We want a radio-controlled 1:14 off-road car that rears up into a robot when a child presses one key on the handset. It's for children of eight and up, played with indoors on smooth floors. It has to drive in both forms and turn on the spot. The robot should stand about 340 mm tall, with a head and arms that show themselves without help. It holds two toy weapons, a 20 g chainsaw gun and a 30 g axe shield, which the child takes off before it changes back. If one is forgotten, nothing may break. I'd like working headlamps and sound too.

The car has to fit a window box 350 x 200 x 160 mm inside, with the weapons packed separately. Keep the toy under 1.2 kg with its battery. It should do at least 0.5 m/s, change form in under five seconds, and stay in either form when it's switched off. Use our existing 27 MHz handset and the 4.8 V, 700 mAh pack: four AA-size cells, 58 x 51 x 14.5 mm, 80 g, with a two-pin plug. One charge should give half an hour of play. The pack comes out for every charge, so the door must need a tool but mustn't shed loose bits.

We plan 50,000 a year. This is a cheap toy, so cost matters in every choice. It has to pass EN 71-1 and EN IEC 62115. Processes and suppliers are up to you.

**Design reasoning**

**What has to move, and what it weighs**

The toy must drive both lying down and standing up, so some wheels have to stay on the floor through the change. The hardest moment for the lift is when the raised parts reach straight out. I estimate torso and legs at 130 g, chest, head and arms at 265 g and the roof at 95 g. A forgotten pair of weapons adds 50 g.

**Only the front of the car stands up**

Standing the whole car on its tail needs one hinge. At the 1.2 kg limit, with its centre 120 mm ahead of the rear wheels, that takes 1.2 × 9.81 × 0.12 = 1.4 N m, and the robot ends up on its bumper. Instead, the rear 140 mm of the car stays level with battery, motors and rear wheels. The underside of the front half is torso and legs, and swings 100° about a shaft 80 mm above the floor.

The chest pivots 162 mm from that shaft. The roof is a second link, 171 mm long, from rear body to chest. Its pivot is placed so that the chest is level at both ends of travel, and the bonnet becomes the robot's chest.

Separate motors for chest, head and two shoulders would add four gearboxes and four motor bridges. A cheap toy can't carry that, so the lift drives everything through links.

**Steering without the front wheels**

The front wheels leave the floor with the arms, so a steering rack would be useless in the robot. Two separately driven rear wheels and a caster serve both forms. The track is 124 mm, and the caster swivels about a point 155.5 mm ahead of the axle.

In the car, front tyres carrying 2.5 N would resist a turn with 2.5 × 0.6 × 235 = 353 N mm. The rear wheels give about 130 N mm at their 0.45 A limit. I therefore set the front tyres 4 mm clear of the floor. The caster turns in silicone grease, because I estimate that dry friction could stop it swivelling under the car.

Each rear wheel has a 130-size motor and 22.5:1 spur gears. At 75% efficiency that gives 24 N mm rated, 49 N mm at stall and 222 rpm at rated load. Rolling 1.2 kg at 5% resistance takes 18 N mm for both wheels together. The 3 mm steel half axles have 4 mm barrels where they leave the gearbox. With 5 N on a wheel, bending is worst at the barrel's inner end: 5 × 16.3 × 14.2 / 15.4 = 75 N mm, or 75 / 2.65 = 28 MPa.

**Lifting, holding and giving way**

With the legs level, the lift needs 0.10 N m for the legs, 0.42 for chest and arms and 0.08 for half the roof: 0.60 N m, or 0.68 with weapons. A faster 130 motor drives a worm and three spur stages, 1,526:1 in all. At 23% efficiency it gives 0.77 N m rated and 1.54 at stall.

Spur gears alone would let the robot sink, or need a brake. The worm's lead angle is 4.8°, below the friction angle of the plastics (5.7° even at a coefficient of 0.1), so it holds with the power off. Acetal gears run against PA6 throughout this train.

Stall torque would put 1,540 / 15 / 2.1 = 49 MPa on the last pinion's teeth at every jam, so a clutch with six 45° dogs slips first. Its spring presses with 29 N as they ride out: 29 N × 9 mm × 1.35 for friction × 3 × 0.9 is about 0.95 N m at the lift. The output teeth then carry 1 N m / 15 mm = 67 N, or 67 / (7 × 1 × 0.3) = 32 MPa in the acetal pinion.

A 5 mm hexagon steel shaft takes the torque into both legs. Its torsional stress is at most 1,000 / (0.188 × 5³) = 43 MPa. Moulded stops end the travel, and two microswitches close about 5° before them, so no encoder is needed.

**Arms and head that follow**

A pin on the torso pushes a slider 16.5 mm through the chest. The slider turns one 54 mm link a side and a second follows it. Together they carry each front wing, door and wheel 51 mm outward as an arm. The link axes are vertical in both forms and lean only about 3° on the way, so gravity gives hardly any torque about them. An arm with its weapon, 0.9 N at 60 mm, presses the 12 mm link eyes with 4.5 N at each end. With a friction of 0.2 on the 4 mm pins that is 2 × 4.5 × 2 × 0.2 = 3.6 N mm a pivot, or 14 N mm over four. The slider gives each arm at least 37 N mm.

It does so through a spring that yields from about 7 to 21 N in either direction. A knocked arm, or a weapon left on, squeezes the spring instead of breaking a link.

Head and hatch share a 3 mm rod at the cowl. A second rod between the roof arms lifts both by their tails, and a torsion spring shuts the hatch.

**Materials and moulds at 50,000 a year**

This volume pays for injection moulds. Shells are ABS, mostly 1.8 mm thick with 1° of draft. Sliding links are acetal and tyres are TPE stretched over plated ABS rims. Towers, feet and idle links are the same piece on both sides. Slides in the moulds form side windows and cross bores. The pins and shafts we make are cold-headed steel, and all but the hexagon shaft are knurled where they are pressed in.

Motors, switches, speaker, LEDs, the wheel drive's gear pins and screws are bought. One 2.6 × 8 mm screw is used 66 times.

**Battery, leads and plugs**

The pack lies under the chassis. Its door has an M2.5 screw held by a nylon washer, and the steel nut is shut into its pocket by a post under the lift gearbox. Neither comes loose at a charge.

Battery, motors, speaker and headlamps use different plug series, so a speaker can't be plugged into a motor bridge. The three motor sockets are alike. A swap there drives the wrong axis and shows in the final test. The lamp leads climb inside the torso, with slack at lift and waist.

**Building and opening it**

Wheel drive, lift drive, chest, rear body and arms are built on the bench. The chassis takes the wheel drive, feet, caster, towers and lift drive from above. The legs go between the towers and the hexagon shaft is pushed through from the side. Rear body and chest follow, then the arms on four pins. Shells and gearbox halves are screwed together. The lift gearbox can't come out, though, until a pressed bush is pulled off the hexagon shaft, so it isn't meant for repair. Cemented trim and pressed pins are not meant to come apart.

**Check against the brief**

- Robot height about 340 mm: met, 341 mm over the open hatch.
- Head and arms without help: met by calculation for the arms, 37 N mm each against 14 of friction. The head's run on its rod is to be tested.
- Box 350 × 200 × 160 mm: met, the car is 310 × 175 × 136 mm over bumpers, mirrors and roof bar.
- Under 1.2 kg: to be tested; my estimate is 1.0 kg.
- At least 0.5 m/s: met by calculation, π × 0.06 × 222 / 60 = 0.70 m/s at rated load.
- Change in under five seconds: met by calculation, 100° at 30°/s is 3.3 s even at rated torque throughout.
- Holding when switched off: met by calculation. The worm can't be driven back, and the clutch behind it slips at 0.95 N m against a load of 0.68 at most.
- Driving and turning in both forms: to be tested. Sag and play may take 3 of the front tyres' 4 mm, so a door sill or carpet will catch them. The robot is tall for its track. Skids at the front corners and tail catch a tip but don't prevent it. Its tipping limit has to be worked out from the weighed parts, and the motors' ramps set below it.
- Weapons of 20 and 30 g: not shown yet. The lift has 0.77 N m rated for 0.68, but the masses are estimates. Friction in the pivots will take part of that margin, and must be added to the sum before release.
- Forgotten weapon: to be tested. The spring should save the arm, but the car won't close until the weapon is off.
- Half an hour: to be tested. The pack allows 0.7 / 0.5 = 1.4 A on average, and both wheels at their limit draw 0.9 A.
- Existing pack: met for size, the bay has about 58.9 × 52.8 × 15.4 mm for 58 × 51 × 14.5. The socket is drawn as JST SM; please confirm that your pack's plug fits it.
- Existing handset: to be tested. The board has a 27 MHz receiver, but its software must still be matched to the handset.
- Headlamps and sound: to be tested with the software. Two LEDs and a 28 mm speaker are built in.
- Battery door: it needs a screwdriver, and screw and nut are captive. The washer's grip on the thread is to be tested.
- EN 71-1 and EN IEC 62115: not met yet, and to be tested. Roof and thigh edges have no finger guards. The clutch limits the drive's share of a pinch to about 6 N at the waist, but to 33 N at 30 mm from the lift shaft, and on the way down the weight of the raised parts adds to both. Guards for the whole swing would have no room in the closed car, so the lift must back off as soon as its motor pulls harder than that part of the swing needs. That isn't in the design yet. Its present fixed limit of 1 A, which suits the heavy start, would still allow 1 / 2.3 × 5.4 × 1,526 × 0.233 = 835 N mm with the robot almost upright, or 28 N at 30 mm. On the way up the controller therefore has to lower the limit with the time since the end switch opened. On the way down the weight helps the motor, and one low limit can serve throughout. If the lift has stopped part-way, because it backed off or the toy was switched off, that time no longer tells its place, and the next key press must take it down first. The limits are to be set on samples. A test must show that the squeeze on a child's finger until the lift backs off, weight included, does no harm.
- 50,000 a year: the processes suit it. Gear life is to be tested.
- Low cost: not costed. The 82 moulded shapes are the main expense to watch, and prices for moulds and pieces are needed before the design is released.

design.py (build123d, millimetres) builds the pieces and their assembly, and ends with product, the parts list, where each made piece names the folder of its shop programs. Its other words: bodies: what moves as one, the first standing still; joins: how the copies of a body hold; joints: a tree, each at 0 in the pose drawn; stops: copies that meet at the end of a range; loops: pins that close a linkage; couples: gears, screws, belts and cables; followers: pushed along until they touch; rolls: how it runs on the floor; springs: their two ends; cables: drawn only; order: each copy with the way it comes from, and how far; show: about six seconds of the product at work; along: threaded on before the wire is fixed; yearly: how many are made in a year; spec: the ratings, loads, sizes and flows of such a product; drives: what moves each axis; tools: tool points with their payload. Part 1 of 5:

FILE: design.py
"""Radio-controlled 1:14 off-road car that rears up into a robot. x is the robot's left, y points to the rear."""
from functools import cache
from math import acos, atan2, copysign, cos, degrees, pi, radians, sin, sqrt, tan

from build123d import *


# ---------------------------------------------------------------- mouldings and fastenings
WALL, RIB = 1.8, 1.5
DRAFT, PIN_DRAFT, LAND = 1, 0.6, 2.8
PLAY = 0.3  # between mouldings that move
SCREW_D, SCREW_L = 2.6, 8  # pan-head tapping screws
PILOT, CLEAR, BOSS, WELL = 2.1, 2.9, 5.6, 5.8
PIN, PIN_RUNS, PIN_TIGHT = 3, 3.2, 2.96  # steel pins, knurled where they grip, and their bores
PIN_HEAD, PIN_HEAD_H, PIVOT_PIN_L = 5.5, 1.2, 16
BARREL_D, BARREL_RUNS, BARREL_HEAD = 4, 4.1, 6.5  # a shoulder pin is pressed home against its barrel, on which the moving piece runs
LEAD_IN, NEST, NEST_H = 0.2, 0.2, 1.2  # chamfer at a pressed bore's mouth; play and height of the collars that locate screw bosses
PEG, PEG_HOLE, PEG_L = 3, 3.1, 2.8  # the trim is pegged and cemented
ARC = -1  # in place of a corner's radius: the outline runs through this point on an arc

# ---------------------------------------------------------------- skeleton, as (y, z) in the robot's pose
TYRE_D, TYRE_W, TYRE_X = 60, 22, 51
AXLE = (92, TYRE_D / 2)
LIFT = (13, 80)  # the legs swing about this axis
WAIST = (4.5, 241.4)  # the chest's pivot on the torso
COWL = (79, 287)  # roof link, head and hatch turn here
LIFT_SWING, ROOF_SWING = 100, 93
LINK_L, LINK_SWING = 54, 72  # shoulder links
DRIVE_PIVOT, IDLE_PIVOT = (57, 17), (47.5, 41)  # their pivots on the chest (x, y)


def turned(spot, centre, angle):
    u, v, a = spot[0] - centre[0], spot[1] - centre[1], radians(angle)
    return centre[0] + u * cos(a) - v * sin(a), centre[1] + u * sin(a) + v * cos(a)


DROP = tuple(car - robot for car, robot in zip(turned(WAIST, LIFT, LIFT_SWING), WAIST))  # the chest's way down to the car
COWL_CAR = (COWL[0] + DROP[0], COWL[1] + DROP[1])
_LEAN = 2 * tan(radians(ROOF_SWING / 2))
ROOF_PIVOT = (COWL[0] + DROP[0] / 2 - DROP[1] / _LEAN, COWL[1] + DROP[1] / 2 + DROP[0] / _LEAN)  # leaves the chest level at both ends
LINK_OUT = (LINK_L * sin(radians(LINK_SWING)), LINK_L * cos(radians(LINK_SWING)))
SPREAD = LINK_OUT[0]
DRIVE_END, IDLE_END = [(x + LINK_OUT[0], y + LINK_OUT[1]) for x, y in (DRIVE_PIVOT, IDLE_PIVOT)]
FRONT_CLEAR = 4  # the car, too, runs on its caster, so that the front tyres don't scrub in turns; sag and play take 3 of it
FRONT_AXLE = (6, TYRE_D / 2 + FRONT_CLEAR - DROP[1])

# ---------------------------------------------------------------- wheels and wheel drives, insides
RIM_D, RIM_BEAD, RIM_BORE_L, RIM_SPOKES = 32, 38, 15.6, 7
TYRE_WALL, STRETCH, TREAD_BLOCKS = 2.4, 0.9, 48
BACKLASH, SHIFT = 0.2, 0.3  # in modules
GEAR_PIN, GEAR_BORE, MOTOR_BORE = 2, 2.15, 1.96
DRIVE_M, PINION_Z, STEP_Z, STEP_PINION_Z, AXLE_GEAR_Z = 0.5, 10, 30, 12, 36
WHEEL_RATIO = STEP_Z / PINION_Z * STEP_Z / STEP_PINION_Z * AXLE_GEAR_Z / STEP_PINION_Z
LOWER_PIN_Z = AXLE[1] + DRIVE_M * (AXLE_GEAR_Z + STEP_PINION_Z) / 2
UPPER_PIN_Z = LOWER_PIN_Z + DRIVE_M * (STEP_Z + STEP_PINION_Z) / 2
MOTOR_Z = UPPER_PIN_Z + DRIVE_M * (STEP_Z + PINION_Z) / 2
DRIVE_IN, DRIVE_OUT, DRIVE_DEEP, DRIVE_TOP = 29.4, 46.6, 12.2, 72.3
PINION_X, UPPER_GEAR_X, LOWER_GEAR_X, STEP_FACE, STEP_L = 32, 32.5, 36.5, 3, 8
HALF_AXLE_X, HALF_AXLE_L, AXLE_COLLAR = 28, 38, (DRIVE_OUT - WALL - PLAY, TYRE_X)  # gear and rim are pressed up to the collar
GEAR_PIN_L, PIN_ROOM, UPPER_PIN_X, LOWER_PIN_X = 16, 16.6, 29.4, 31  # ISO 2338 pins, up to 0.5 longer or shorter
DRIVE_OUTLINE = [(0, DRIVE_TOP), (DRIVE_OUT, DRIVE_TOP, 3), (DRIVE_OUT, 18, 3), (DRIVE_IN, 18, 3), (DRIVE_IN, 52.7), (0, 52.7)]
DRIVE_SCREWS, DRIVE_FEET = [(12, 46), (37, 76.5)], [(12, AXLE[0] - 6)]
BOARD_W, BOARD_H, BOARD_T, BOARD_Y, BOARD_Z = 60, 45, 1.6, 108, 50.5
BOARD_SCREWS = [(23, 33), (23, 47)]
SOCKETS = {"J6": -26, "J2": -18.5, "J5": -11, "J4": 0.5, "J3": 8, "J7": 15.5, "J1": 23}  # pin 1 of each along the board's top edge
XH, PH, ZH, PICOBLADE = 2.5, 2, 1.5, 1.25  # pitches of JST's and Molex's plug series
SOCKET_PITCH = {"J1": XH, "J2": PH, "J3": PH, "J4": PH, "J5": PH, "J6": ZH, "J7": PICOBLADE}  # battery, motors, speaker and lamps each have their own series
SOCKET_V, AERIAL = 17.5, (26.5, -10.5)

# ---------------------------------------------------------------- lift drive
HEX, HEX_L, HEX_FIT, HEX_TIGHT, HEX_POINT = 5, 100, 5.1, 4.9, 1.5
BUSH_D, BUSH_RUNS, BUSH_BOSS = 8.4, 8.55, 12.2
OUTPUT_M, OUTPUT_Z, CLUTCH_PINION_Z = 1, 30, 10
CLUTCH_M, CLUTCH_Z, SECOND_PINION_Z = 0.8, 37, 11
SECOND_M, SECOND_Z, WHEEL_PINION_Z = 0.6, 42, 10
WORM_M, WORM_WHEEL_Z, WORM_D, WORM_L = 0.5, 36, 6, 11
LIFT_RATIO = OUTPUT_Z / CLUTCH_PINION_Z * CLUTCH_Z / SECOND_PINION_Z * SECOND_Z / WHEEL_PINION_Z * WORM_WHEEL_Z
CLUTCH_AT = turned((LIFT[0] + OUTPUT_M * (OUTPUT_Z + CLUTCH_PINION_Z) / 2, LIFT[1]), LIFT, -70)
SECOND_AT = turned((CLUTCH_AT[0] + CLUTCH_M * (CLUTCH_Z + SECOND_PINION_Z) / 2, CLUTCH_AT[1]), CLUTCH_AT, 12)
WHEEL_AT = turned((SECOND_AT[0] + SECOND_M * (SECOND_Z + WHEEL_PINION_Z) / 2, SECOND_AT[1]), SECOND_AT, 86)
WORM_Y, LIFT_MOTOR_Z = WHEEL_AT[0] + (WORM_M * WORM_WHEEL_Z + WORM_D) / 2, 91
LIFT_MOTOR_SHAFT_L, THRUST_TIP = 15, 1  # the shaft's round end stands out of the worm, and takes its thrust on a point
CASE_X, CASE_IN, HOOD_X, BAY_TOP = 14.3, 12.5, 26.5, 34
JOURNAL, STOP_Z = 8.6, 115
LIFT_PIN_L, PIN_GRIP, PIN_FLOOR, PIN_SEAT, GEAR_END = 26, 1.97, 11.7, 10.7, 11.8  # knurled pins, pressed home in the case; the cover's holes go through
DOGS, DOG_R, DOG_D, DOG_H, DOG_FLANK, CLUTCH_FACE = 6, 9, 2.6, 0.7, 45, 3.6
SPRING_D, SPRING_WIRE, SPRING_COILS, SPRING_X, SPRING_L, SPRING_FREE = 7, 0.9, 2.5, 5.4, 5.9, 8.1
CAM_R, LOBE_R, CAM_X, CAM_T, TONGUE_T = 8.6, 10, -7.7, 3, 1.6
LOBE_ANGLE, SWITCH_LAG, PLUNGER_TRAVEL = -14, 4, 0.7  # a switch closes at 0.4 of its 0.7, about 5 degrees before the stop
TIMING_PIN, TIMING_D = turned((-6.5, 0), (0, 0), LOBE_ANGLE), 2.4  # the cam fits the output gear in one position only
SWITCH_ANGLES = (LOBE_ANGLE - SWITCH_LAG, LOBE_ANGLE + LIFT_SWING + SWITCH_LAG)
CASE_OUTLINE = [(1.5, BAY_TOP), (68.5, BAY_TOP), (68.5, 47), (64, 51), (64, 104), (-5.6, 104, 17), (-5.6, 70, 14), (1.5, 58)]
MOTOR_HOOD = [(28.5, 88.4, 3), (64, 88.4), (64, 123.5, 8), (28.5, 123.5, 5)]
HOOD_GROOVES, CASE_PANEL = (95, 101, 107), (7.5, 71.5, 77.5)
LEAD_WAYS = 60, 119  # notches for the switches' and the motor's leads
CASE_SCREWS, HOOD_SCREW, CASE_FOOT = [(9.5, 42), (51, 42), (25, 99)], (36.6, 115.2), (7.5, 63.4)

# ---------------------------------------------------------------- chassis, feet and caster
FLOOR, FLOOR_TOP, SILL = 24, 26, 33
CHASSIS_OUTLINE = [(0, -20), (41, -20, 2), (41, -0.6), (66.5, -0.6, 2), (66.5, 59, 2), (49.5, 59), (49.5, 129.5, 6), (0, 129.5)]
CORNER_BLOCK, BLOCK_Z, SKID, SKID_D, SKID_Z = (51, 66, 0, 18), 14, (58, 5), 6.5, 7
BAY, DOOR_Z, DOOR_T, DOOR_RIB = (-43.4, 33.2, 2.2, 58.8), 16.8, 2, 4
DOOR_TABS, DOOR_SCREW = (-26, 13), (0, 64)
DOOR_THREAD, DOOR_SCREW_L, NUT_FLATS, NUT_H, NUT_Z = 2.5, 10, 5, 2, 21.5  # a captive M2.5 screw in an ISO 4032 nut, for the door comes off at each charge
RETAINER_BORE, RETAINER_D, RETAINER_T, RETAINER_ROOM = 2.2, 5, 0.5, 2.8  # the washer's bore reaches down between the screw's threads
KEEPER_W, KEEPER_Z = 3, DOOR_Z - DOOR_T + DOOR_SCREW_L + 0.6  # a post under the lift's gearbox shuts the nut in its pocket, just over the screw's tip
KEEL_X, KEEL_T, KEEL_END, KEEL_Z = (28, 48.6), 1.6, 123, 17.2  # ribs under the floor, either side of the drive's windows
TAIL_SKID = [(104, FLOOR), (104, KEEL_Z), (121, 4, 4), (128, 4, 3), (128, FLOOR)]  # the inner ribs end in skids, which catch the robot if it rocks back
LIP_RIBS = (-11, 0, 11)  # carry the caster's load from the floor's lip to the bay's wall and roof
PACK_X, CELL_D, CELL_L, PLUG_X = 2, 14.5, 51, -35.4  # four AA cells in a sleeve
SPEAKER_AT, SWITCH_AT, SWITCH_SCREW = (49, 42), (-57, 43.5), 11
BODY_SCREWS = [((61.5, 24), 63), ((40, 121), 104)]  # spot, and the height at which the body's boss stands on its well
TOWER_IN, TOWER_OUT, TOWER_HALF, TOWER_TOP, TOWER_SCREW = 43.6, 54, 12.5, 97, 7
TOWER_X, TOWER_PEGS, TOWER_PEG = 48.4, (45.8, 51), 2  # its screws and the pegs that locate it
FOOT_X, FOOT_HALF, TOE_X = 28.5, 13.2, (2.2, 10.8)
FOOT_SCREWS = [(7, -14.5)]
FOOT_SIDE = [(-23.5, 20), (-23, 38.5, 3), (-19.5, 43.5, 2), (-15.6, 43.5), (-6, 38), (5, 36), (5, 20)]
TOE_SIDE = [(-55, 15), (-54.5, 29.6, 1), (-40, 34, 30), (-24, 38.3), (-10, 38.3), (-10, 15)]
CASTER_Y, TRAIL, ROLLER_D, ROLLER_W, SOCKET_Z, STEM_L = -63.5, 6, 14, 7, (19.5, 26), 11
STEM_BARREL = SOCKET_Z[1] - SOCKET_Z[0] + PLAY  # the caster's barrel and the fork's thrust face run in silicone grease, with a store of it round the stem's head
FORK_HALF, ROLLER_PIN_L, ROLLER_PIN_HEAD = ROLLER_W / 2 + PLAY + 2.1, 12, 3.2
TONGUE_TOP, TONGUE_SCREWS, BARREL = 31, [(7, -15.5)], (-16.5, 35.5, 7.5)
TONGUE_OUTLINE = [(0, -6), (14.8, -6), (14.8, -30), (5.5, -69, 4.5), (0, -69)]
TONGUE_KEEL, TONGUE_HEEL = [(-75, 22), (-62, 22), (-36, 17), (-20.3, 17)], (12, 14.8, -29, 1.9)

# ---------------------------------------------------------------- rear body
BODY_X, BELT, DECK, ROOF_Z = 70.5, 88, 85, 127
BODY_SECTION = [(BODY_X, 20), (BODY_X, BELT + 1, 12), (62.3, ROOF_Z, 5.5)]
PILLAR = ((68, DECK), (85.2, ROOF_Z))  # the wall behind the rear seats, foot and top
TAIL, TAIL_TOP = 133, 131
JAMB = (54.8, 68, -3, 25, 82)  # x, x, y, z, z
LEG_GAP, CASE_GAP = 27.5, 27.3
REAR_ARCH = [(52, 20), (58, 41), (68, 60.5, 8), (78, 64, 10), (110, 64, 10), (120, 58, 6), (125.5, 37), (140, 37), (140, 20)]
REAR_FLARE = [(0.5, 29.5), (38, 29.5, 10), (58, 41, 10), (68, 60.5, 8), (78, 64, 10), (110, 64, 10), (119.5, 58.3), (119.5, 62.5), (110, 69, 12), (77, 69, 14), (64, 64, 10), (53.5, 44.5, 10), (36, 35.5, 10), (0.5, 35.5)]
REAR_FLARE_PEGS, FLARE_H = [(56.8, 44.5), (94, 66.5)], 3.4
QUARTER_PANE = [(75.5, 92.5, 1), (127, 92.5, 2), (126, 117.5, 3), (85.7, 117.5, 1)]
REAR_PANE, PANE_T, PANE_SUNK, PANE_LAP = (50, 94, 119), 1.3, 0.8, 2.5
HANDLE_L, HANDLE_H, HANDLE_PEG, REAR_HANDLE, FUEL_CAP = 14.5, 8.4, 4, (56.5, 78), (122.5, 68.5)
BUMPER_Z, BUMPER_END, BUMPER_SCREWS = (35, 55), 140, [(25, 48.4)]
ARM_X, ARM_T, STUB_D, STUB_L = 36, 7, 4.2, 2.6  # the roof's hinge arms
CAP_SCREWS, CAP_T = [(25, 109), (47, 109)], 2.4
RACK_PEGS = [(53.5, 97), (53.5, 120)]

# ---------------------------------------------------------------- legs and torso; outlines are (x, z), fronts (y, z)
SPLIT = LIFT[0]  # front and back shell meet on the lift shaft
LEG_IN, LEG_OUT, LEG_X = 15.2, 42, 28.6
SHIN_Z, KNEE_Z, HIP_Z, NECK_Z = 44, 94, 146, 232
BELLY_Y, THIGH_BACK, TORSO_BACK = -3, 26, 16
KNUCKLE, KNUCKLE_R, CRANK_EAR = (3, 15), 5.5, 4.4
HEEL = [(SPLIT + 1, 72), (6.5, SHIN_Z - 2)]  # the calves' backs, which come up against a stop in the car
SHAFT_RIBS = (-7.6, -2.6, 2.6, 7.6)
BACK_RIBS, BACK_RIB = (20, 24.5), [(15, 152), (21, 152), (21, 184, 20), (15, 208)]
SHIN_FRONT = [(-5, 36), (-4.5, 62, 30), (4.5, 79), (4.5, 110)]
SHIN_RIDGE = [(-11.4, 36), (-10.6, 62, 40), (10, 87)]
KNEE_CAP = [(-12, 88), (-12, 96.5), (-4, 104, 10), (-1, 116)]
KNEE_BLOCK = [(-5, 98), (-12.5, 106), (-11, 114), (-4, 121)]
THIGH_FRONT = [(-5.5, 108), (-11.5, 134, 26), (3, 154)]
HIP_FRONT = [(2, 143), (-7, 150, 5), (-7, 159, 4), (0, 163)]
FLANK_FRONT = [(2, 157), (-8, 163, 5), (-8, 174, 5), (2, 180)]
TORSO_OUTLINE = [(0, HIP_Z), (LEG_OUT, HIP_Z), (LEG_OUT, 173, 4), (31, 178), (34, 188), (26, 199), (33.5, 218), (33.5, NECK_Z, 4), (0, NECK_Z)]
TORSO_SCREWS = [(LEG_X, 72.5, 0.6), (LEG_X, 98.6, -6.4), (33, 167, -6), (25.5, 222, -1.2)]  # x, z, and y of the boss's root
HEAD_WINDOW = (18.5, 163, 212)  # lets the folded head in
FLANK_DISCS, FLANK_DISC_Z, HIP_RIDGE = ((1.2, 6), (2, 3.4)), 167, [(15, 153.6), (36, 153.6), (36, 156.6), (17, 156.6)]  # each step of a disc: its height and radius
THIGH_CHEEK, ANKLE_ARCS = [(-1, 117), (-8, 131, ARC), (-1, 145)], ((1, 5.6, 64), (2, 3, 58))  # each arc: its height, reach and top
KNEE_FACET = [(0, 96.8), (5.5, 98.4), (5.5, 101), (0, 101)]
BUTTON_Z, SHIN_PEGS, THIGH_PEGS = 148, [(0, 52), (0, 63)], [(0, 124), (0, 133)]
SHIN_PLATE, PLATE_T = (8.3, 82), 2
THIGH_PLATE = [(11.2, 119, 1), (11.2, 145.5, 1), (7, 145.5), (5.5, 141.5), (0, 141.5)]
BELLY_PLATE = [(0, 160), (9, 166), (15, 165), (22, 170), (33.5, 184), (25, 193), (22, 201), (16, 205), (27, 212, 3), (29, 222, 5), (23, 230.5, 3), (10, 228), (7, 214), (0, 214)]
BELLY_FACETS = [[(9, 171), (19, 175), (20, 183), (9, 194), (3, 194), (3, 190), (10, 184)], [(22, 173), (31, 184), (24, 191), (22, 183)], [(12, 210), (25, 213), (27, 222), (22, 228.5), (12, 226.5)]]
BELLY_PEGS, BELLY_T = [(20, 196), (18, 220)], 3
BELT_SHIELD, BELT_PEGS = [(0, 152), (7.5, 161), (8, 172), (10, 183), (6, 189), (0, 189)], [(0, 168), (0, 182)]
BUCKLE, BUCKLE_Z, BUCKLE_PEGS = [(0, 191), (5, 197), (15, 198), (19, 203), (17, 208), (7, 209), (0, 211)], 205, [(12, 203)]
LEAD_X, LEAD_HOLE, LAMP_PLUG = 20, (37, 0), (21, 26, -3, 8)  # the lamps' leads leave the torso, are plugged under the tray and enter the chest
CRANK_L = 14  # the inward arm of a drive link
STROKE = 2 * CRANK_L * sin(radians(LINK_SWING / 2))
THROW = STROKE / (1 - cos(radians(LIFT_SWING)))  # of the torso's crank pin, which stands at its dead centre in the robot
CRANK_PIN = (WAIST[0] + THROW, WAIST[1])

# ---------------------------------------------------------------- chest
TRAY, TRAY_TOP, TRAY_FRONT = 260, 262, -7.5
TRAY_OUTLINE = [(0, TRAY_FRONT), (51, TRAY_FRONT), (51, 7), (62, 12, 3), (62, 23, 3), (51, 32), (51, 47, 3), (35, 50), (30, 47), (30, 35), (0, 35)]
CHEEK_X, CHEEK_SIDE = (39.9, 42.9), [(31.5, TRAY + 1), (49, TRAY + 1), (60, 265), (83.3, 280), (83.1, 290.6, 3.4), (75, 290.6), (62, 286), (32, 281)]
EAR_X = (15.4, 19.4)  # the waist's ears
COWL_EAR, COWL_BRIDGE, SADDLE_X = (25.5, 28.5), (68.5, 71.5, 281, 287.6), 23.5  # ears for the rod of head and hatch, on bridges from the cheeks
ROD_L, CHEEK_BOSS_X = 2 * COWL_EAR[1], ARM_X + ARM_T / 2 + STEM_BARREL - PLAY
LINK_Z, LINK_H, LINK_EYE, LINK_PIN_L = TRAY_TOP + PLAY, 12, 8.4, 18
LINK_W, LINK_T, LINK_WEB, LINK_DEEP = 7.2, 3, 2.6, 7  # a link's T section
SHOULDER_PAD, SHOULDER_PAD_T = [(33, 8), (50.5, 8), (61, 12.6, 2), (61, 22.6, 2), (50.4, 32), (50.4, 46, 2), (42, 47), (42, 37.5), (33, 37.5)], 1.5  # under the links' pivots
SLIDER_Y, SLIDER_Z, SLIDER_T, SLIDER_HALF = DRIVE_PIVOT[1] + STROKE / 2, 266, 3.2, (31, 12)
GUIDE_PINS, RAIL_X, RAIL_END = [(24, DRIVE_PIVOT[1]), (24, 29)], 17, 25.5
FENCE_END = 45  # the fences beside the slider keep it square when one arm alone is pushed
FORK_T, FORK_ROOT, FORK_TIP, FORK_TOP = 4, (6.6, 10.6), 4.9, 257.6  # its front and rear prong, from the crank pin
FORK_HALF_W, FORK_PLATE, FORK_LUG = 20.3, 264.1, (3, 3.5)
SAVER_Y, SAVER_L, SAVER_FREE, SAVER_D, SAVER_WIRE, SAVER_COILS = 14.8, 24, 31.5, 10, 0.8, 6  # the spring between fork and slider gives way from 7 to 21 N
CRANK_PEG = 4.4
BONNET_SCREWS = [((46.5, 1), TRAY_TOP, 282.5), ((36.3, 43), 271, 290.4)]  # spot, foot and root of the boss
BONNET_ROWS = [(TRAY_FRONT, 57, 285.5), (5, 60, 288.4), (25, 62, 291.8), (50, 63, 292.6), (76, 63, 292.6)]  # y, half width, top
BONNET_EDGE = [(TRAY_FRONT + 0.1, 273.5), (26, 280.8), (52.3, 285), (53.6, 290.2), (80, 290.2)]
BONNET_END, HATCH_Y, HATCH_HALF, HATCH_Z = 71, 25, 17.8, (290.7, 292.5)
COWL_BOX, HINGE_HUMP = (55, 70, 54, 67.2), (30.2, 42.4, 69.5, 77)
WIPERS, LOUVRE_CELLS, LOUVRE_CHEEK = [((21, 68.5), (39, 57)), ((-39, 68.5), (-21, 57))], (-17.4, -8.4, 0.6, 9.6), [(19, 1.5), (22, 1.5), (26.8, 16.5), (19, 16.5)]
LOUVRE, LOUVRE_PEGS = [(0, -1), (23, -1, 2), (29.5, 19, 2), (0, 19)], [(14, 9)]
GRILLE_Y, GRILLE_Z, GRILLE_HALF, SLOT_PITCH, SLOT_W = -12.5, (266, 285.3), 50.5, 8, 4.6
LAMP, LAMP_D, GUARD_SCREW, NOSE_SCREW = (41.4, 275.5), 12.4, (30.6, 275.5), (31, 254)
NOSE_OUTLINE, NOSE_Y = [(0, 231), (38, 231, 5), (49.5, 242, 4), (49.5, 265.6, 2.5), (0, 265.6)], -18
GUARD_Y, GUARD_BAR, GUARD_Z, GUARD_X = -19.5, 2.8, (267.6, 282.2, 289.8), (30.6, 48, 62)
NECK_Y, HELMET_Z, HELMET_R, CHIN_Z, HEAD_SCREW_Z = 62, 310.2, 15, 292.6, 310
HORN_X, JAW_PEG = (10.2, 14.2), (11.4, 303)
PUSH_ROD, PUSH_ROD_L = (COWL[0] + 5, COWL[1] - 11), 79  # lifts head and hatch by their tails
SLEEVE_D, KNUCKLE_X = 5.4, 14.2  # head and hatch turn on the cowl rod
COIL_X, COIL_R, COIL_WIRE, COIL_TURNS, COIL_PITCH, COIL_LEGS, COIL_RISE = -22.6, 3.2, 0.5, 6, 0.6, (12, 7.5), -40

# ---------------------------------------------------------------- roof link, drawn as it lies on the car
ROOF_SECTION = [(68.6, 80), (62.3, ROOF_Z, 5.5)]
SCREEN_FOOT, SCREEN_BOW, SCREEN_RAKE = (-87.5, 95.8), 8.5, 28
ROOF_EDGE = [(-95, SCREEN_FOOT[1]), (-78, SCREEN_FOOT[1]), (-66.5, 92.8), (-64.5, BELT + 0.6), (68, BELT + 0.6), (84.6, ROOF_Z + 2), (-95, ROOF_Z + 2)]
SIDE_PANE = [(-67, 96.5, 1), (55, 96.5, 1), (54, 119.5, 2), (-55, 119.5, 2)]
SIDE_WINDOWS = [[(-63, 99), (-7, 99), (-7, 117), (-53.5, 117)], [(1, 99), (52, 99), (51.5, 117), (1, 117)]]
CORNER_LIGHT = [(73.5, 106), (78.5, 118.5), (66, 118.5)]
SCREEN = [(58.5, 98.8, 4), (55.5, 122.5, 4)]
ARM_LUGS, LUG_Z, BAR_PEGS = [(ARM_X + 7.5, -12), (ARM_X + 7.5, 48)], 114.2, [(52.5, 66)]

# ---------------------------------------------------------------- left arm, drawn spread; outlines are (y, z)
WING_X = BODY_X + SPREAD
DOOR_OUTLINE = [(10, 225), (36, 225), (36, SILL - DROP[1]), (104, SILL - DROP[1]), (105, 241), (108, 242), (110.5, 262, 60), (110.5, 285.5), (51, 285), (41, 289.6), (16, 288.8), (14.3, 282), (10, 281.4)]
WING_TOP = [(-50, 215), (-50, 272), (-11, 284.2, 60), (30, 290.6), (30, 215)]
WING_NOSE, WING_RETURN = -38, 105.4
FRONT_ARCH = [(37.6, 215), (36.5, 240), (30, 261, 8), (19, 264, 10), (-10, 264, 10), (-21, 258, 8), (-26.5, 236), (-26.5, 215)]
FRONT_FLARE = [(-26.5, 236), (-21, 258, 8), (-10, 264, 10), (19, 264, 10), (30, 261, 8), (36.5, 240), (37.6, 225.5), (105, 229), (103, 235), (40.5, 231.5), (39, 241), (32.5, 264.5, 9), (20, 269, 14), (-11, 269, 14), (-25, 262, 11), (-31, 236)]
FRONT_FLARE_PEGS = [(-23.4, 257.6), (8, 266.5), (90, 233)]
FRONT_HANDLE, MIRROR_PEG, MIRROR_HEAD, STALK_T = (101, 276.5), (56, 280), (123, 139, 289, 302), 4.4
WING_VENT = [(28, 285.5), (36.5, 285.5), (36, 278), (30, 272.5)]
BONNET_CATCH, WING_RIB = ((22, 273.4), (31.4, 268.2)), (18.6, 20.2, 273, 288)
WING_SCREWS, WING_SEAT = [(47.5, 244), (63, 244)], 103
FIST, FIST_X, GRIP = (-36.4, -25, 228, 254), (104.6, 88), (96, -30.2, 237.5)
CUFF_X, BEAM_X, BEAM_RIM = 89.5, 94.6, 101
SHOULDER = [(40, 236), (70, 236, 3), (70, TRAY_TOP), (29, TRAY_TOP), (29, 253.5), (40, 245)]
STUB_AXLE_L, STUB_BARREL = 27, TYRE_X + SPREAD - CUFF_X + PLAY
GRIP_W, GRIP_D, GRIP_L = 4.4, 6.6, 9  # a weapon's peg

# ---------------------------------------------------------------- weapons
GUN_HALF, SAW_T, GUN_SCREWS = 7.5, 3, [(-36, 262), (-5, 267), (-42, 279)]
GUN_OUTLINE = [(-68, 287.5), (-69.5, 281), (-67, 273.5), (-47, 268.5), (-45, 256, 6), (-28, 254.4, 6), (-24, 264.5), (-13, 262.5), (-9, 260, 4), (3, 260, 5), (3, 280, 2), (-28, 285), (-37, 286.5), (-46, 284)]
SAW_TIP, SAW_R, SAW_ROOT, SAW_PITCH, SAW_TEETH = (-83, 264), 9, -34, 10, 4
SHIELD_AT, SHIELD_R, SHIELD_RIM, SHIELD_CONE, SHIELD_FLARE, SHIELD_ROLL = (GRIP[0], GRIP[2]), 46, -39.5, 8, 2, 3
SHIELD_PEGS, TAKEN_OFF = (14, 25), 135  # the grip's pegs above the hub
AXE_BLADE = [(17, -7), (40, -7), (43, -23, ARC), (39, -40), (57.5, -4, ARC), (42, 32), (15.5, 7.5)]
BLADE_PEGS, BLADE_RIVETS = [(24, 2), (39, 12)], 19.5
BLADE_LINES = [(49.5, 0.5, -2, 28), (36.5, 0.5, 16, 18), (43, 5, 8, 0.6), (43, 5, 22, 0.6)]  # engraved: radius, half width, middle angle, half span
SHIELD_PADS, SHIELD_SLOTS = [(34, 45, 43, 66), (25, 39, -66, -50)], (37, 42, (49, 54.5, 60))  # radii and angles of the disc's raised panels, and of the upper one's slots
SHIELD_SEAMS = [(16, 44.5, -46), (36, 44.5, -36)]  # radial: from, to, angle
AXE_PRONG = [(2.8, 34), (2.8, 71), (7, 72), (9.5, 60), (13.5, 57), (13, 34), (8.5, 11), (6, -11), (6, -32), (14, -43), (14.5, -58), (8, -75), (2.8, -75), (2.8, -60)]
HUB_D, HUB_Y = 24, -56

# ---------------------------------------------------------------- bought units
DC_MOTOR_D = 20.1  # can diameter of a 130 motor
DC_MOTOR_FLATS = 15.1  # thickness over the can's flats
DC_MOTOR_BODY = 25  # length of the can and its end cap
DC_MOTOR_CAP = 5  # length of the end cap
DC_MOTOR_TABS = 3  # length of the terminals behind it
DC_MOTOR_SHAFT = 2  # shaft diameter, round
DC_MOTOR_SHAFT_L = 9  # shaft's end from the front
DC_MOTOR_BOSS = 6.1  # boss round the shaft, diameter
DC_MOTOR_BOSS_H = 1.6  # boss height
SPEAKER_D = 28  # outside diameter
SPEAKER_H = 5  # depth over all
SPEAKER_RIM = 2  # width of the gasket on the rim
SPEAKER_RIM_H = 0.6  # gasket thickness
SPEAKER_TRAY = 2.6  # basket depth, rim to floor
SPEAKER_FLOOR = 22  # diameter of the basket's floor
SPEAKER_CUP = 13.5  # magnet cup diameter
SPEAKER_VENT = 2.2  # vents in the floor
SLIDE_SWITCH_L = 12.7  # body length along the travel
SLIDE_SWITCH_W = 6.9  # body width
SLIDE_SWITCH_H = 8  # body height, along the lever
SLIDE_SWITCH_LEVER = 4  # how far the lever stands out
SLIDE_SWITCH_LEVER_X = 4  # lever size along the travel
SLIDE_SWITCH_LEVER_Y = 3  # lever size across
SLIDE_SWITCH_TRAVEL = 4  # travel from one position to the next
SLIDE_SWITCH_PINS = [[-4.7, 0], [0, 0], [4.7, 0]]  # pins' places on the board, x and y
SLIDE_SWITCH_PIN = 1.2  # pin width
SUB_MICROSWITCH_L = 12.8  # case length
SUB_MICROSWITCH_H = 6.5  # case height
SUB_MICROSWITCH_T = 5.8  # case thickness
SUB_MICROSWITCH_BELOW = 1.5  # mounting holes above the case's foot
SUB_MICROSWITCH_PITCH = 6.5  # between the mounting holes
SUB_MICROSWITCH_HOLE = 2  # mounting hole
SUB_MICROSWITCH_PX = -1.5  # plunger from the middle, along x
SUB_MICROSWITCH_PD = 1.6  # plunger diameter
SUB_MICROSWITCH_TX = [-5.08, 0, 5.08]  # terminals along x
SUB_MICROSWITCH_TERM_W = 1.2  # terminal width
SUB_MICROSWITCH_TERM_L = 3.5  # terminal length
SUB_MICROSWITCH_TERM_T = 0.5  # terminal thickness
SUB_MICROSWITCH_FREE = 5.9  # actuator's top at rest, above the holes

# ---------------------------------------------------------------- sketches and drafted features
# An outline is a list of corners (u, v) or (u, v, radius): (y, z) for features along x, (x, z) along y, (x, y) along z.

CUT = Mode.SUBTRACT


def plane(axis, level):
    return {"x": Plane.YZ.offset(level), "y": Plane.XZ.offset(-level), "z": Plane.XY.offset(level)}[axis]


def rect(u0, u1, v0, v1, r=0):
    return [(u0, v0, r), (u1, v0, r), (u1, v1, r), (u0, v1, r)]


def flipped(outline):
    return [(-u, *rest) for u, *rest in outline[::-1]]


def whole(half):
    """A symmetric outline from its left half."""
    return half + flipped([corner for corner in half if corner[0]])


def polar(centre, radius, angle):
    return centre[0] + radius * cos(radians(angle)), centre[1] + radius * sin(radians(angle))


def stroke(start, end, width):
    """The outline of a straight rib or groove."""
    side = Vector(start[1] - end[1], end[0] - start[0]).normalized() * width / 2
    return [(u + way * side.X, v + way * side.Y) for (u, v), way in ((start, -1), (end, -1), (end, 1), (start, 1))]


def sector(inner, outer, start, end):
    """The outline of a part of a ring about the origin, between two angles."""
    return [(*polar((0, 0), radius, angle), kind) for radius, first, last in ((outer, start, end), (inner, end, start)) for angle, kind in ((first, 0), ((start + end) / 2, ARC), (last, 0))]


def hexagon(centre, flats, turn=0):
    return [polar(centre, flats / sqrt(3), turn + 60 * k) for k in range(6)]


def sketch(axis, level, outline, inset=0):
    """The outline, drawn in by inset, with its corners rounded."""
    spots, radii = [Vector(*corner[:2]) for corner in outline], [(*corner, 0)[2] for corner in outline]
    sense = copysign(1, sum(a.cross(b).Z for a, b in zip(spots, spots[1:] + spots[:1])))
    corners, rounds = [], []
    for k, spot in enumerate(spots):
        into, out = (spot - spots[k - 1]).normalized(), (spots[(k + 1) % len(spots)] - spot).normalized()
        inward = Vector(0, 0, sense).cross(into + out) / ((into + out).length if radii[k] == ARC else 1 + into.dot(out))
        corners.append(spot + inward * inset)
        rounds.append(radii[k] - inset * copysign(1, sense * into.cross(out).Z) if radii[k] > 0 else 0)
    with BuildSketch(plane(axis, level)) as drawn:
        with BuildLine():
            for k, corner in enumerate(corners):
                if radii[k] == ARC:
                    ThreePointArc(corners[k - 1], corner, corners[(k + 1) % len(corners)])
                elif radii[k - 1] != ARC:
                    Line(corners[k - 1], corner)
        make_face()
        for corner, radius in zip(corners, rounds):
            if radius > 0.25:
                fillet(drawn.vertices().sort_by_distance(corner)[0], radius)
    return drawn.sketch


def drafted(face, axis, start, end, angle):
    """The face extruded from start to end, narrowing by the draft angle on its way."""
    way = Vector(*[copysign(axis == name, end - start) for name in "xyz"])
    solid = Solid.extrude(face.face(), way * abs(end - start))
    if not angle:
        return solid
    sides = [side for side in solid.faces() if abs(side.normal_at().dot(way)) < 0.5]
    return solid.draft(sides, Plane(face.face().center(), z_dir=way), angle)


def prism(axis, outline, start, end, inset=0, angle=DRAFT):
    return drafted(sketch(axis, start, outline, inset), axis, start, end, angle)


def pad(axis, outline, start, end, inset=0, angle=DRAFT, mode=Mode.ADD):
    add(prism(axis, outline, start, end, inset, angle), mode=mode)


def pocket(axis, outline, start, end, inset=0, angle=DRAFT):
    pad(axis, outline, start, end, inset, angle, CUT)


def cone(axis, spot, d, start, end, angle=PIN_DRAFT):
    base = plane(axis, start)
    way = Vector(*[copysign(axis == name, end - start) for name in "xyz"])
    foot, length = Plane(base.from_local_coords(spot), z_dir=way), abs(end - start)
    if not angle:
        return Solid.make_cylinder(d / 2, length, foot)
    return Solid.make_cone(d / 2, d / 2 - length * tan(radians(angle)), length, foot)


def bosses(axis, spots, d, start, end, angle=PIN_DRAFT, mode=Mode.ADD):
    add([cone(axis, spot, d, start, end, angle) for spot in spots], mode=mode)


def holes(axis, spots, d, start, end, angle=0):
    bosses(axis, spots, d, start, end, angle, CUT)


def bores(axis, spots, d, start, end):
    """Long holes: true over a land in the middle, with draft from there to both ends."""
    middle, half = (start + end) / 2, copysign(LAND / 2, end - start)
    holes(axis, spots, d, middle - half, middle + half)
    holes(axis, spots, d, middle - half, start, -PIN_DRAFT)
    holes(axis, spots, d, middle + half, end, -PIN_DRAFT)


def core_pin(axis, spot, d, face, floor, back):
    """A bore from face to floor with its lead-in, and the way out for the pin that forms it."""
    wide = d + 2 * LEAD_IN
    return cone(axis, spot, d, face, floor, 0) + cone(axis, spot, wide, face, face + copysign(LEAD_IN, floor - face), 45) + cone(axis, spot, wide, face, back, 0)


def mouths(axis, spots, d, face, toward):
    """Lead-in chamfers for the holes that run from this face toward that level."""
    holes(axis, spots, d + 2 * LEAD_IN, face, face + copysign(LEAD_IN, toward - face), 45)


def both(spots):
    """The spots on the left side and their twins on the right."""
    return [(side * u, v) for u, v in spots for side in (1, -1)]


def screw_bosses(axis, spots, face, root, within=None):
    """Bosses from their free face back to the wall at root, cored down to it."""
    posts = [cone(axis, spot, BOSS, face, root + copysign(8 if within else 0.5, root - face), -PIN_DRAFT) for spot in spots]
    add([post & within for post in posts] if within else posts)
    holes(axis, spots, PILOT, face, root, PIN_DRAFT)


def nests(axis, spots, seat, way, d=WELL + 2 * RIB):
    """Collars on a seat that take the mating bosses, so that the pieces stay put until they are screwed."""
    add([cone(axis, spot, d, seat, seat + way * NEST_H, 0) - cone(axis, spot, BOSS + NEST, seat, seat + way * NEST_H, -5) for spot in spots])


def wells(axis, spots, mouth, seat):
    """Sunk seats for screw heads, from the outer face at mouth to the face that bears on the boss."""
    way = copysign(1, seat - mouth)
    bosses(axis, spots, WELL + 2 * RIB, seat, mouth + way, -PIN_DRAFT)
    holes(axis, spots, WELL, seat - way * WALL, mouth - way, -PIN_DRAFT)
    holes(axis, spots, CLEAR, seat + way, seat - way * 2 * WALL)


def slab(axis, outline, start, end, inset=0):
    """A straight prism: a profile that trims a drafted one, or a detail too low to need draft."""
    return prism(axis, outline, start, end, inset, 0)


def twins(*solids):
    return [one for solid in solids for one in (solid, solid.mirror(Plane.YZ))]


def turn_profile(*corners):
    """Revolves (radius, z) corners about z."""
    revolve(sketch("y", 0, list(corners)), Axis.Z)


def teeth(module, count, shift=0.0):
    """An involute gear's outline, 20 degrees, with a tooth on +x."""
    pitch = module * count / 2
    base, tip, root = pitch * cos(radians(20)), pitch + module * (0.95 + shift), pitch - module * (1.25 - shift)
    involute = lambda r: tan(acos(min(base / r, 1))) - acos(min(base / r, 1))
    half = lambda r: degrees(module * (pi / 2 + 2 * shift * tan(radians(20)) - BACKLASH / 2) / (2 * pitch) + involute(pitch) - involute(r))
    foot = base if base > root + 0.05 else root
    flank = [(r, half(r)) for r in (foot, (foot + tip) / 2, tip)]
    edges = []
    for k in range(count):
        at = lambda r, a: polar((0, 0), r, 360 * k / count + a)
        for side in (-1, 1):
            edges.append(Edge.make_three_point_arc(*[at(r, side * a) for r, a in flank]))
            if foot > root:
                edges.append(Edge.make_line(at(root, side * half(foot)), at(foot, side * half(foot))))
        edges.append(Edge.make_line(at(tip, -half(tip)), at(tip, half(tip))))
        edges.append(Edge.make_line(at(root, half(foot)), at(root, 360 / count - half(foot))))
    return Face(Wire(edges))


def gear(module, count, z0, z1, shift=0.0):
    extrude(teeth(module, count, shift).moved(Pos(0, 0, z0)), z1 - z0, dir=(0, 0, 1))


def meshing(phase, count, centre, other_count, other):
    """The angle of a tooth of the other gear, when one of this gear's stands at phase."""
    toward = degrees(atan2(other[1] - centre[1], other[0] - centre[0]))
    return toward + 180 + 180 / other_count - (phase - toward) * count / other_count


def facing(way, x, y, z, turn=0):
    """The place of a round piece whose own z points that way."""
    z_dir = Vector(*[int(way[0] + "1") * (way[1] == name) for name in "xyz"])
    return Plane((x, y, z), x_dir=(0, 1, 0) if way[1] == "x" else (1, 0, 0), z_dir=z_dir).location * Rot(0, 0, turn)


def swung(centre, angle):
    """A turn about an axis along x."""
    return Pos(0, *centre) * Rot(angle, 0, 0) * Pos(0, -centre[0], -centre[1])


# ---------------------------------------------------------------- wheels


def make_tyre():
    r, w, t = TYRE_D / 2, TYRE_W, TYRE_WALL
    inner, outer = (RIM_BEAD - STRETCH) / 2, (RIM_D - STRETCH) / 2
    with BuildPart() as tyre:
        turn_profile((inner, 1), (r - 6, 0, ARC), (r - 0.5, 0.9, 3), (r, w / 2, ARC), (r - 0.5, w - 1.2, 3), (r - 7, w, ARC), (outer, w - 1),
                     (outer, w - 1 - t), (r - 7, w - t, ARC), (r - t - 0.5, w - t - 0.8, 1.5), (r - t, w / 2, ARC), (r - t - 0.5, t + 0.7, 1.5), (r - 6, t, ARC), (inner, 1 + t))
        grooves = [cone("z", (0, 0), TYRE_D + 2, z, z + 1.2, 0) - cone("z", (0, 0), TYRE_D - 2.2, z, z + 1.2, 0) for z in (6.4, w - 7.6)]
        for k in range(TREAD_BLOCKS):  # two staggered halves of blocks
            for side, lag in ((-1, 0), (1, 0.5)):
                cut = [(r + 1, 0), (r - 1.2, 0), (r - 1.2, w / 2 - 2.6), (r - 2.6, w / 2 - 1.3), (r - 5, w / 2 + 0.2), (r + 1, w / 2 + 0.2)]
                grooves.append(Rot(0, 0, 360 * (k + lag) / TREAD_BLOCKS) * slab("y", [(u, w / 2 + side * v) for u, v in cut], -0.6, 0.6))
        add(grooves, mode=CUT)
    return tyre.part


def rim_bore():
    return core_pin("z", (0, 0), PIN_TIGHT, 0, RIM_BORE_L, -30) + cone("z", (0, 0), 2.4, RIM_BORE_L, TYRE_W - 2.8)


def make_rim():
    r, bead, top = RIM_D / 2, RIM_BEAD / 2, TYRE_W - 0.4
    with BuildPart() as rim:
        turn_profile((bead - 1.6, 0), (bead + 1, 0), (bead + 1, 0.7), (bead, 1), (bead - 0.05, 3.8), (r + 0.25, 4.6), (r, top - 3.2), (r, top, 0.8), (r - 1.8, top), (r - 3, top - 3.4),
                     (8, top - 2.6), (7, top - 0.2, 1), (0, top + 0.2), (0, top - 1.8), (5.4, top - 2), (6.4, top - 4.4), (r - 1.7, top - 5.4), (r - 1.4, 3), (bead - 1.7, 2.4))
        bosses("z", [(0, 0)], 6.4, 0, top - 1, -PIN_DRAFT)
        add(rim_bore(), mode=CUT)
        spoke = prism("z", [(7.2, -1.2), (r - 2, -2), (r - 2, 2), (7.2, 1.2)], top - 3.8, top - 1.2, angle=10)
        window = slab("z", [(9, -1.3, 0.5), (12, -2, 0.5), (12, 2, 0.5), (9, 1.3, 0.5)], top - 6, top)
        add([Rot(0, 0, 360 * k / RIM_SPOKES) * spoke for k in range(RIM_SPOKES)])
        add([Rot(0, 0, 360 * (k + 0.5) / RIM_SPOKES) * window for k in range(RIM_SPOKES)], mode=CUT)
    return rim.part


def pin_profile(length, head=0, d=PIN):
    """(radius, z) of a steel pin whose tip points to -z."""
    r, high = d / 2, PIN_HEAD_H * d / PIN
    top = [(r, 0), (head / 2, 0), (head / 2, high - 0.3), (head / 2 - 0.3, high), (0, high)] if head else [(r, -0.3), (r - 0.3, 0), (0, 0)]
    return [(0, -length), (r - 0.3, -length), (r, 0.3 - length), *top]


def shoulder_profile(barrel, length):
    """(radius, z) of a shoulder pin whose tip points to -z."""
    tip, (_, *head) = pin_profile(length)[:3], pin_profile(length, BARREL_HEAD)[3:]
    return [*tip, (PIN / 2, -barrel), (BARREL_D / 2, -barrel), (BARREL_D / 2, 0), *head]


def steel_pin(profile):
    with BuildPart() as pin:
        turn_profile(*profile)
    return pin.part


def half_axle_profile():
    plain, (inner, outer) = pin_profile(HALF_AXLE_L), [x - HALF_AXLE_X - HALF_AXLE_L for x in AXLE_COLLAR]
    return [*plain[:3], (PIN / 2, inner), (BARREL_D / 2, inner), (BARREL_D / 2, outer), (PIN / 2, outer), *plain[3:]]


def make_half_axle():
    return steel_pin(half_axle_profile())

# ---------------------------------------------------------------- wheel drives


def make_pinion():
    """Pressed on until it is flush with the end of the motor's shaft."""
    length = DRIVE_IN + DC_MOTOR_SHAFT_L - PINION_X
    with BuildPart() as pinion:
        gear(DRIVE_M, PINION_Z, 0, length, SHIFT)
        holes("z", [(0, 0)], MOTOR_BORE, 0, length)
        mouths("z", [(0, 0)], MOTOR_BORE, 0, length)
    return pinion.part


def make_step_gear():
    with BuildPart() as step:
        gear(DRIVE_M, STEP_Z, 0, STEP_FACE, -SHIFT)
        gear(DRIVE_M, STEP_PINION_Z, STEP_FACE, STEP_L, SHIFT)
        holes("z", [(0, 0)], GEAR_BORE, 0, STEP_L)
    return step.part


def make_axle_gear():
    """Its hub fills the room between the case's walls, and so holds the half axle endwise."""
    length = DRIVE_OUT - DRIVE_IN - 2 * WALL - 2 * PLAY
    with BuildPart() as wheel:
        gear(DRIVE_M, AXLE_GEAR_Z, length - 3.5, length, -SHIFT)
        bosses("z", [(0, 0)], 6.8, length - 3.5, 0)
        bores("z", [(0, 0)], PIN_TIGHT, 0, length)
        mouths("z", [(0, 0)], PIN_TIGHT, length, 0)
    return wheel.part


def drive_half(way):
    """Half of the gearbox of both wheels; the split lies through all axes."""
    split, outline = AXLE[0], whole(DRIVE_OUTLINE)
    floor = split + way * (DRIVE_DEEP - WALL)
    rib = lambda x0, x1, z0, z1: prism("y", rect(x0, x1, z0, z1), split, floor + way * 0.5, angle=-PIN_DRAFT)
    pad("y", outline, split, split + way * DRIVE_DEEP, angle=PIN_DRAFT)
    pocket("y", outline, split, floor, WALL, PIN_DRAFT)
    add(twins(rib(DRIVE_IN + 0.15, DRIVE_IN + WALL, 53.5, DRIVE_TOP - 1),  # carries the motor's boss
              rib(DRIVE_IN + 1, LOWER_GEAR_X - PLAY, LOWER_PIN_Z - 1.8, LOWER_PIN_Z + 1.8),  # spacers of the step gears
              rib(UPPER_GEAR_X + STEP_L + PLAY, DRIVE_OUT - 1, UPPER_PIN_Z - 1.7, UPPER_PIN_Z + 1.7),
              rib(DRIVE_IN + 1, UPPER_GEAR_X - PLAY, UPPER_PIN_Z - 1.7, UPPER_PIN_Z + 1.7),
              rib(2.8, 4.1, 53.5, MOTOR_Z - 3.6), rib(2.8, 4.1, MOTOR_Z + 3.6, DRIVE_TOP - 1),  # stops behind the motor
              *[rib(x, x + RIB, 53.5, DRIVE_TOP - 1) for x in (11, 23)]))
    caps = [(DRIVE_OUT - 1, LOWER_PIN_X + PIN_ROOM + 1, LOWER_PIN_Z), (DRIVE_OUT - 1, DRIVE_OUT + 1, UPPER_PIN_Z), (UPPER_PIN_X - 1, DRIVE_IN + 1, UPPER_PIN_Z)]  # over the pins' ends
    add(twins(*[prism("y", rect(x0, x1, z - 2.4, z + 1.9), split, split + way * 2.6) for x0, x1, z in caps]))
    add(slab("y", rect(-DRIVE_IN - 1, DRIVE_IN + 1, FLOOR_TOP, 53.5), split, split + way * WALL))
    add(twins(slab("y", rect(DRIVE_SCREWS[1][0] - 4, DRIVE_SCREWS[1][0] + 4, DRIVE_TOP - 1, DRIVE_SCREWS[1][1] + 4, 1), split, split + way * WALL)))
    can = cone("x", (split, MOTOR_Z), DC_MOTOR_D + 0.1, 8, 27, 0) & slab("x", rect(split - 20, split + 20, MOTOR_Z - 7.65, MOTOR_Z + 7.65), 0, 30)
    pins = [cone("x", (split, z), GEAR_PIN, x, x + PIN_ROOM, 0) for x, z in ((LOWER_PIN_X, LOWER_PIN_Z), (UPPER_PIN_X, UPPER_PIN_Z))]
    add(twins(can, *pins, cone("x", (split, MOTOR_Z), DC_MOTOR_BOSS + 0.1, 28, 32, 0), cone("x", AXLE, PIN_RUNS, 27, 35, 0), cone("x", AXLE, BARREL_D + 0.2, 40, 50, 0)), mode=CUT)
    add(slab("z", rect(-2.5, 2.5, split - 2.8, split + 2.8), DRIVE_TOP - 3, DRIVE_TOP + 1), mode=CUT)  # the motors' leads


def drive_foot_pilots():
    return [cone("z", spot, PILOT, FLOOR_TOP - 40, FLOOR_TOP + 9, 0) for spot in both(DRIVE_FEET)]


def make_drive_case():
    with BuildPart() as case:
        drive_half(-1)
        bosses("y", both(DRIVE_SCREWS), BOSS + 0.2, AXLE[0] - 1, AXLE[0] - 7.5)
        holes("y", both(DRIVE_SCREWS), PILOT, AXLE[0], AXLE[0] - 7.5, PIN_DRAFT)
        x, y = DRIVE_FEET[0]
        add(twins(prism("y", rect(x - 2.7, x + 2.7, FLOOR_TOP, FLOOR_TOP + 8), AXLE[0] - 1, y - 2.8, angle=PIN_DRAFT)))
        add(drive_foot_pilots(), mode=CUT)
    return case.part


def make_drive_cover():
    with BuildPart() as cover:
        drive_half(1)
        holes("y", both(DRIVE_SCREWS), CLEAR, AXLE[0], AXLE[0] + WALL)
        screw_bosses("y", both(BOARD_SCREWS), BOARD_Y, AXLE[0] + WALL)
        bosses("y", both([(27, 62)]), 3, AXLE[0] + DRIVE_DEEP - 0.5, BOARD_Y)  # rests under the board's plugs
    return cover.part


def make_board():
    with BuildPart() as board:
        with BuildSketch():
            RectangleRounded(BOARD_W, BOARD_H, 1)
            with Locations(*[(x, z - BOARD_Z) for x, z in both(BOARD_SCREWS)]):
                Circle(CLEAR / 2, mode=CUT)
        extrude(amount=BOARD_T)
    return board.part


# ---------------------------------------------------------------- lift drive; the gears' z is the robot's x


def worm_bore():
    return core_pin("z", (0, 0), MOTOR_BORE, WORM_L, 0, 40)


def make_worm():
    lead, r = pi * WORM_M, WORM_D / 2
    gap = lambda radius: lead / 4 + 0.03 + (radius - r) * tan(radians(20))
    with BuildPart() as worm:
        Cylinder(r + WORM_M, WORM_L, align=(Align.CENTER, Align.CENTER, Align.MIN))
        section = sketch("y", 0, [(radius, side * gap(radius)) for radius, side in ((r - 0.65, -1), (r + 0.7, -1), (r + 0.7, 1), (r - 0.65, 1))])
        groove = sweep(section, Edge.make_helix(lead, lead, r), is_frenet=True, mode=Mode.PRIVATE)
        for k in range(-1, round(WORM_L / lead) + 1):
            add(groove.moved(Pos(0, 0, k * lead)), mode=CUT)
        add(worm_bore(), mode=CUT)
    return worm.part


def make_lift_gear_pin():
    return steel_pin(pin_profile(LIFT_PIN_L, d=GEAR_PIN))


def make_worm_wheel():
    with BuildPart() as wheel:
        gear(WORM_M, WORM_WHEEL_Z, -1.5, 1.5)
        bosses("z", [(0, 0)], 8.8, 7.8, 1.5, -PIN_DRAFT)
        gear(SECOND_M, WHEEL_PINION_Z, 7.8, GEAR_END, SHIFT)
        bores("z", [(0, 0)], GEAR_BORE, -1.5, GEAR_END)
    return wheel.part


def make_second_gear():
    with BuildPart() as second:
        gear(CLUTCH_M, SECOND_PINION_Z, 2.6, 8.6, SHIFT)
        gear(SECOND_M, SECOND_Z, 8.6, GEAR_END, -SHIFT)
        holes("z", [(0, 0)], GEAR_BORE, 2, CASE_IN)
        holes("z", [(0, 0)], 5.4, CASE_IN, PIN_SEAT - PLAY)  # room for the pin's seat on the cover
    return second.part


def dogs():
    """The clutch's teeth: against 29 N of the spring they ride out of their greased dimples at about 1 N m on the lift."""
    return [cone("z", polar((0, 0), DOG_R, 360 * k / DOGS), DOG_D, CLUTCH_FACE, CLUTCH_FACE + DOG_H, DOG_FLANK) for k in range(DOGS)]


def make_clutch_pinion():
    with BuildPart() as pinion:
        gear(OUTPUT_M, CLUTCH_PINION_Z, -5.9, 2, SHIFT)
        bosses("z", [(0, 0)], 2 * DOG_R + DOG_D + 1.6, 2, CLUTCH_FACE, 0)
        add(dogs())
        bores("z", [(0, 0)], PIN_TIGHT, -5.9, CLUTCH_FACE)
        mouths("z", [(0, 0)], PIN_TIGHT, CLUTCH_FACE, 0)
    return pinion.part


def make_clutch_wheel():
    with BuildPart() as wheel:
        gear(CLUTCH_M, CLUTCH_Z, CLUTCH_FACE, 7.4, -SHIFT)
        holes("z", [(0, 0)], 22, 7.4, SPRING_X, DRAFT)
        add(dogs(), mode=CUT)
        holes("z", [(0, 0)], BARREL_D + 0.2, 3, 8)
    return wheel.part


def clutch_shaft_profile():
    """The pinion is pressed up to the barrel, whose length so sets the spring's load."""
    r, barrel, collar, end = PIN / 2, BARREL_D / 2, SPRING_X + SPRING_L, CASE_IN + 0.7
    return [(0, -end), (r - 0.3, -end), (r, 0.3 - end), (r, CLUTCH_FACE), (barrel, CLUTCH_FACE), (barrel, collar), (SPRING_D / 2, collar), (SPRING_D / 2, collar + 1),
            (barrel, collar + 1), (barrel, CASE_X - 0.3), (barrel - 0.3, CASE_X), (0, CASE_X)]


def make_clutch_shaft():
    return steel_pin(clutch_shaft_profile())


def make_clutch_spring():
    with BuildPart() as spring:
        bosses("z", [(0, 0)], SPRING_D, 0, SPRING_L, 0)
        holes("z", [(0, 0)], SPRING_D - 2 * SPRING_WIRE, 0, SPRING_L)
    return spring.part


def make_output_gear():
    with BuildPart() as wheel:
        gear(OUTPUT_M, OUTPUT_Z, -5.5, 1.5, -SHIFT)
        for face, floor in ((-5.5, -3.2), (1.5, -0.8)):
            add(cone("z", (0, 0), 22, face, floor, DRAFT) - cone("z", (0, 0), 10, face, floor, -DRAFT), mode=CUT)
        bosses("z", [(0, 0)], JOURNAL + 0.2, 1.5, CASE_X)
        add([prism("z", hexagon((0, 0), HEX_FIT), 1.5, end, angle=-PIN_DRAFT) for end in (-6, CASE_X)], mode=CUT)
        holes("z", [TIMING_PIN], TIMING_D + 0.2, -3.2, -0.8)
        add(slab("z", rect(HEX_FIT / 2, JOURNAL, -0.5, 0.5), CASE_X, CASE_X - 0.5), mode=CUT)  # meets the cover's mark when the legs stand upright
    return wheel.part


def make_switch_cam():
    """The lobe stands on a springy tongue, which gives way when a plunger bottoms."""
    at = lambda radius, angle, r=0: (*polar((0, 0), radius, LOBE_ANGLE + angle), r)
    near, far, inner = CAM_X, CAM_X - CAM_T, CAM_R - TONGUE_T
    with BuildPart() as cam:
        bosses("z", [(0, 0)], 2 * CAM_R, near, far, 0)
        add(slab("z", [at(CAM_R - 0.3, -24), at(LOBE_R, -2.5, 1), at(LOBE_R, 2.5, 1), at(CAM_R - 0.3, 24)], near, far))
        add(slab("z", [at(inner, -50), at(inner, -12, ARC), at(inner, 26), at(LOBE_R, 26), at(LOBE_R, 34), at(inner - 1.2, 36), at(inner - 1.2, -8, ARC), at(inner - 1.2, -50)], near, far), mode=CUT)
        bosses("z", [(0, 0)], JOURNAL + 1, near, -5.5, 0)
        bosses("z", [TIMING_PIN], TIMING_D, near, -1)
        bosses("z", [(0, 0)], JOURNAL + 1.6, far, PLAY - CASE_IN)
        bosses("z", [(0, 0)], JOURNAL, PLAY - CASE_IN, -CASE_X, 0)
        pocket("z", hexagon((0, 0), HEX_FIT), -5.5, -CASE_X, angle=-PIN_DRAFT)
    return cam.part


def lift_shaft_profile():
    corner, tip, end = HEX / sqrt(3), HEX / 2 - 0.5, HEX_L / 2
    return [(0, -end), (tip, -end), (corner, HEX_POINT - end), (corner, end - HEX_POINT), (tip, end), (0, end)]


def make_lift_shaft():
    with BuildPart() as shaft:
        turn_profile(*lift_shaft_profile())
        add(slab("z", hexagon((0, 0), HEX), -HEX_L / 2, HEX_L / 2), mode=Mode.INTERSECT)
    return shaft.part


def make_lift_bush():
    """Pressed on through its tower until it meets the leg; it rounds off an end of the hexagon shaft, and holds the shaft endwise."""
    length = HEX_L / 2 - LEG_OUT
    with BuildPart() as bush:
        bosses("z", [(0, 0)], BUSH_D, length / 2, 0, 0.5)
        bosses("z", [(0, 0)], BUSH_D, length / 2, length, 0.5)
        add([prism("z", hexagon((0, 0), HEX_TIGHT), length / 2, end, angle=-PIN_DRAFT) for end in (0, length)], mode=CUT)
    return bush.part


def end_switch_place(angle):
    """A microswitch on the case's floor, its plunger aimed at the lift's axis from that angle."""
    return facing("+x", -CASE_IN + 0.4, *LIFT, angle + 90) * Pos(-SUB_MICROSWITCH_PX, PLUNGER_TRAVEL - LOBE_R - SUB_MICROSWITCH_FREE, 0)


def case_foot_pilot(side):
    return cone("z", (side * CASE_FOOT[0], CASE_FOOT[1]), PILOT, BAY_TOP - 40, BAY_TOP + 9, 0)
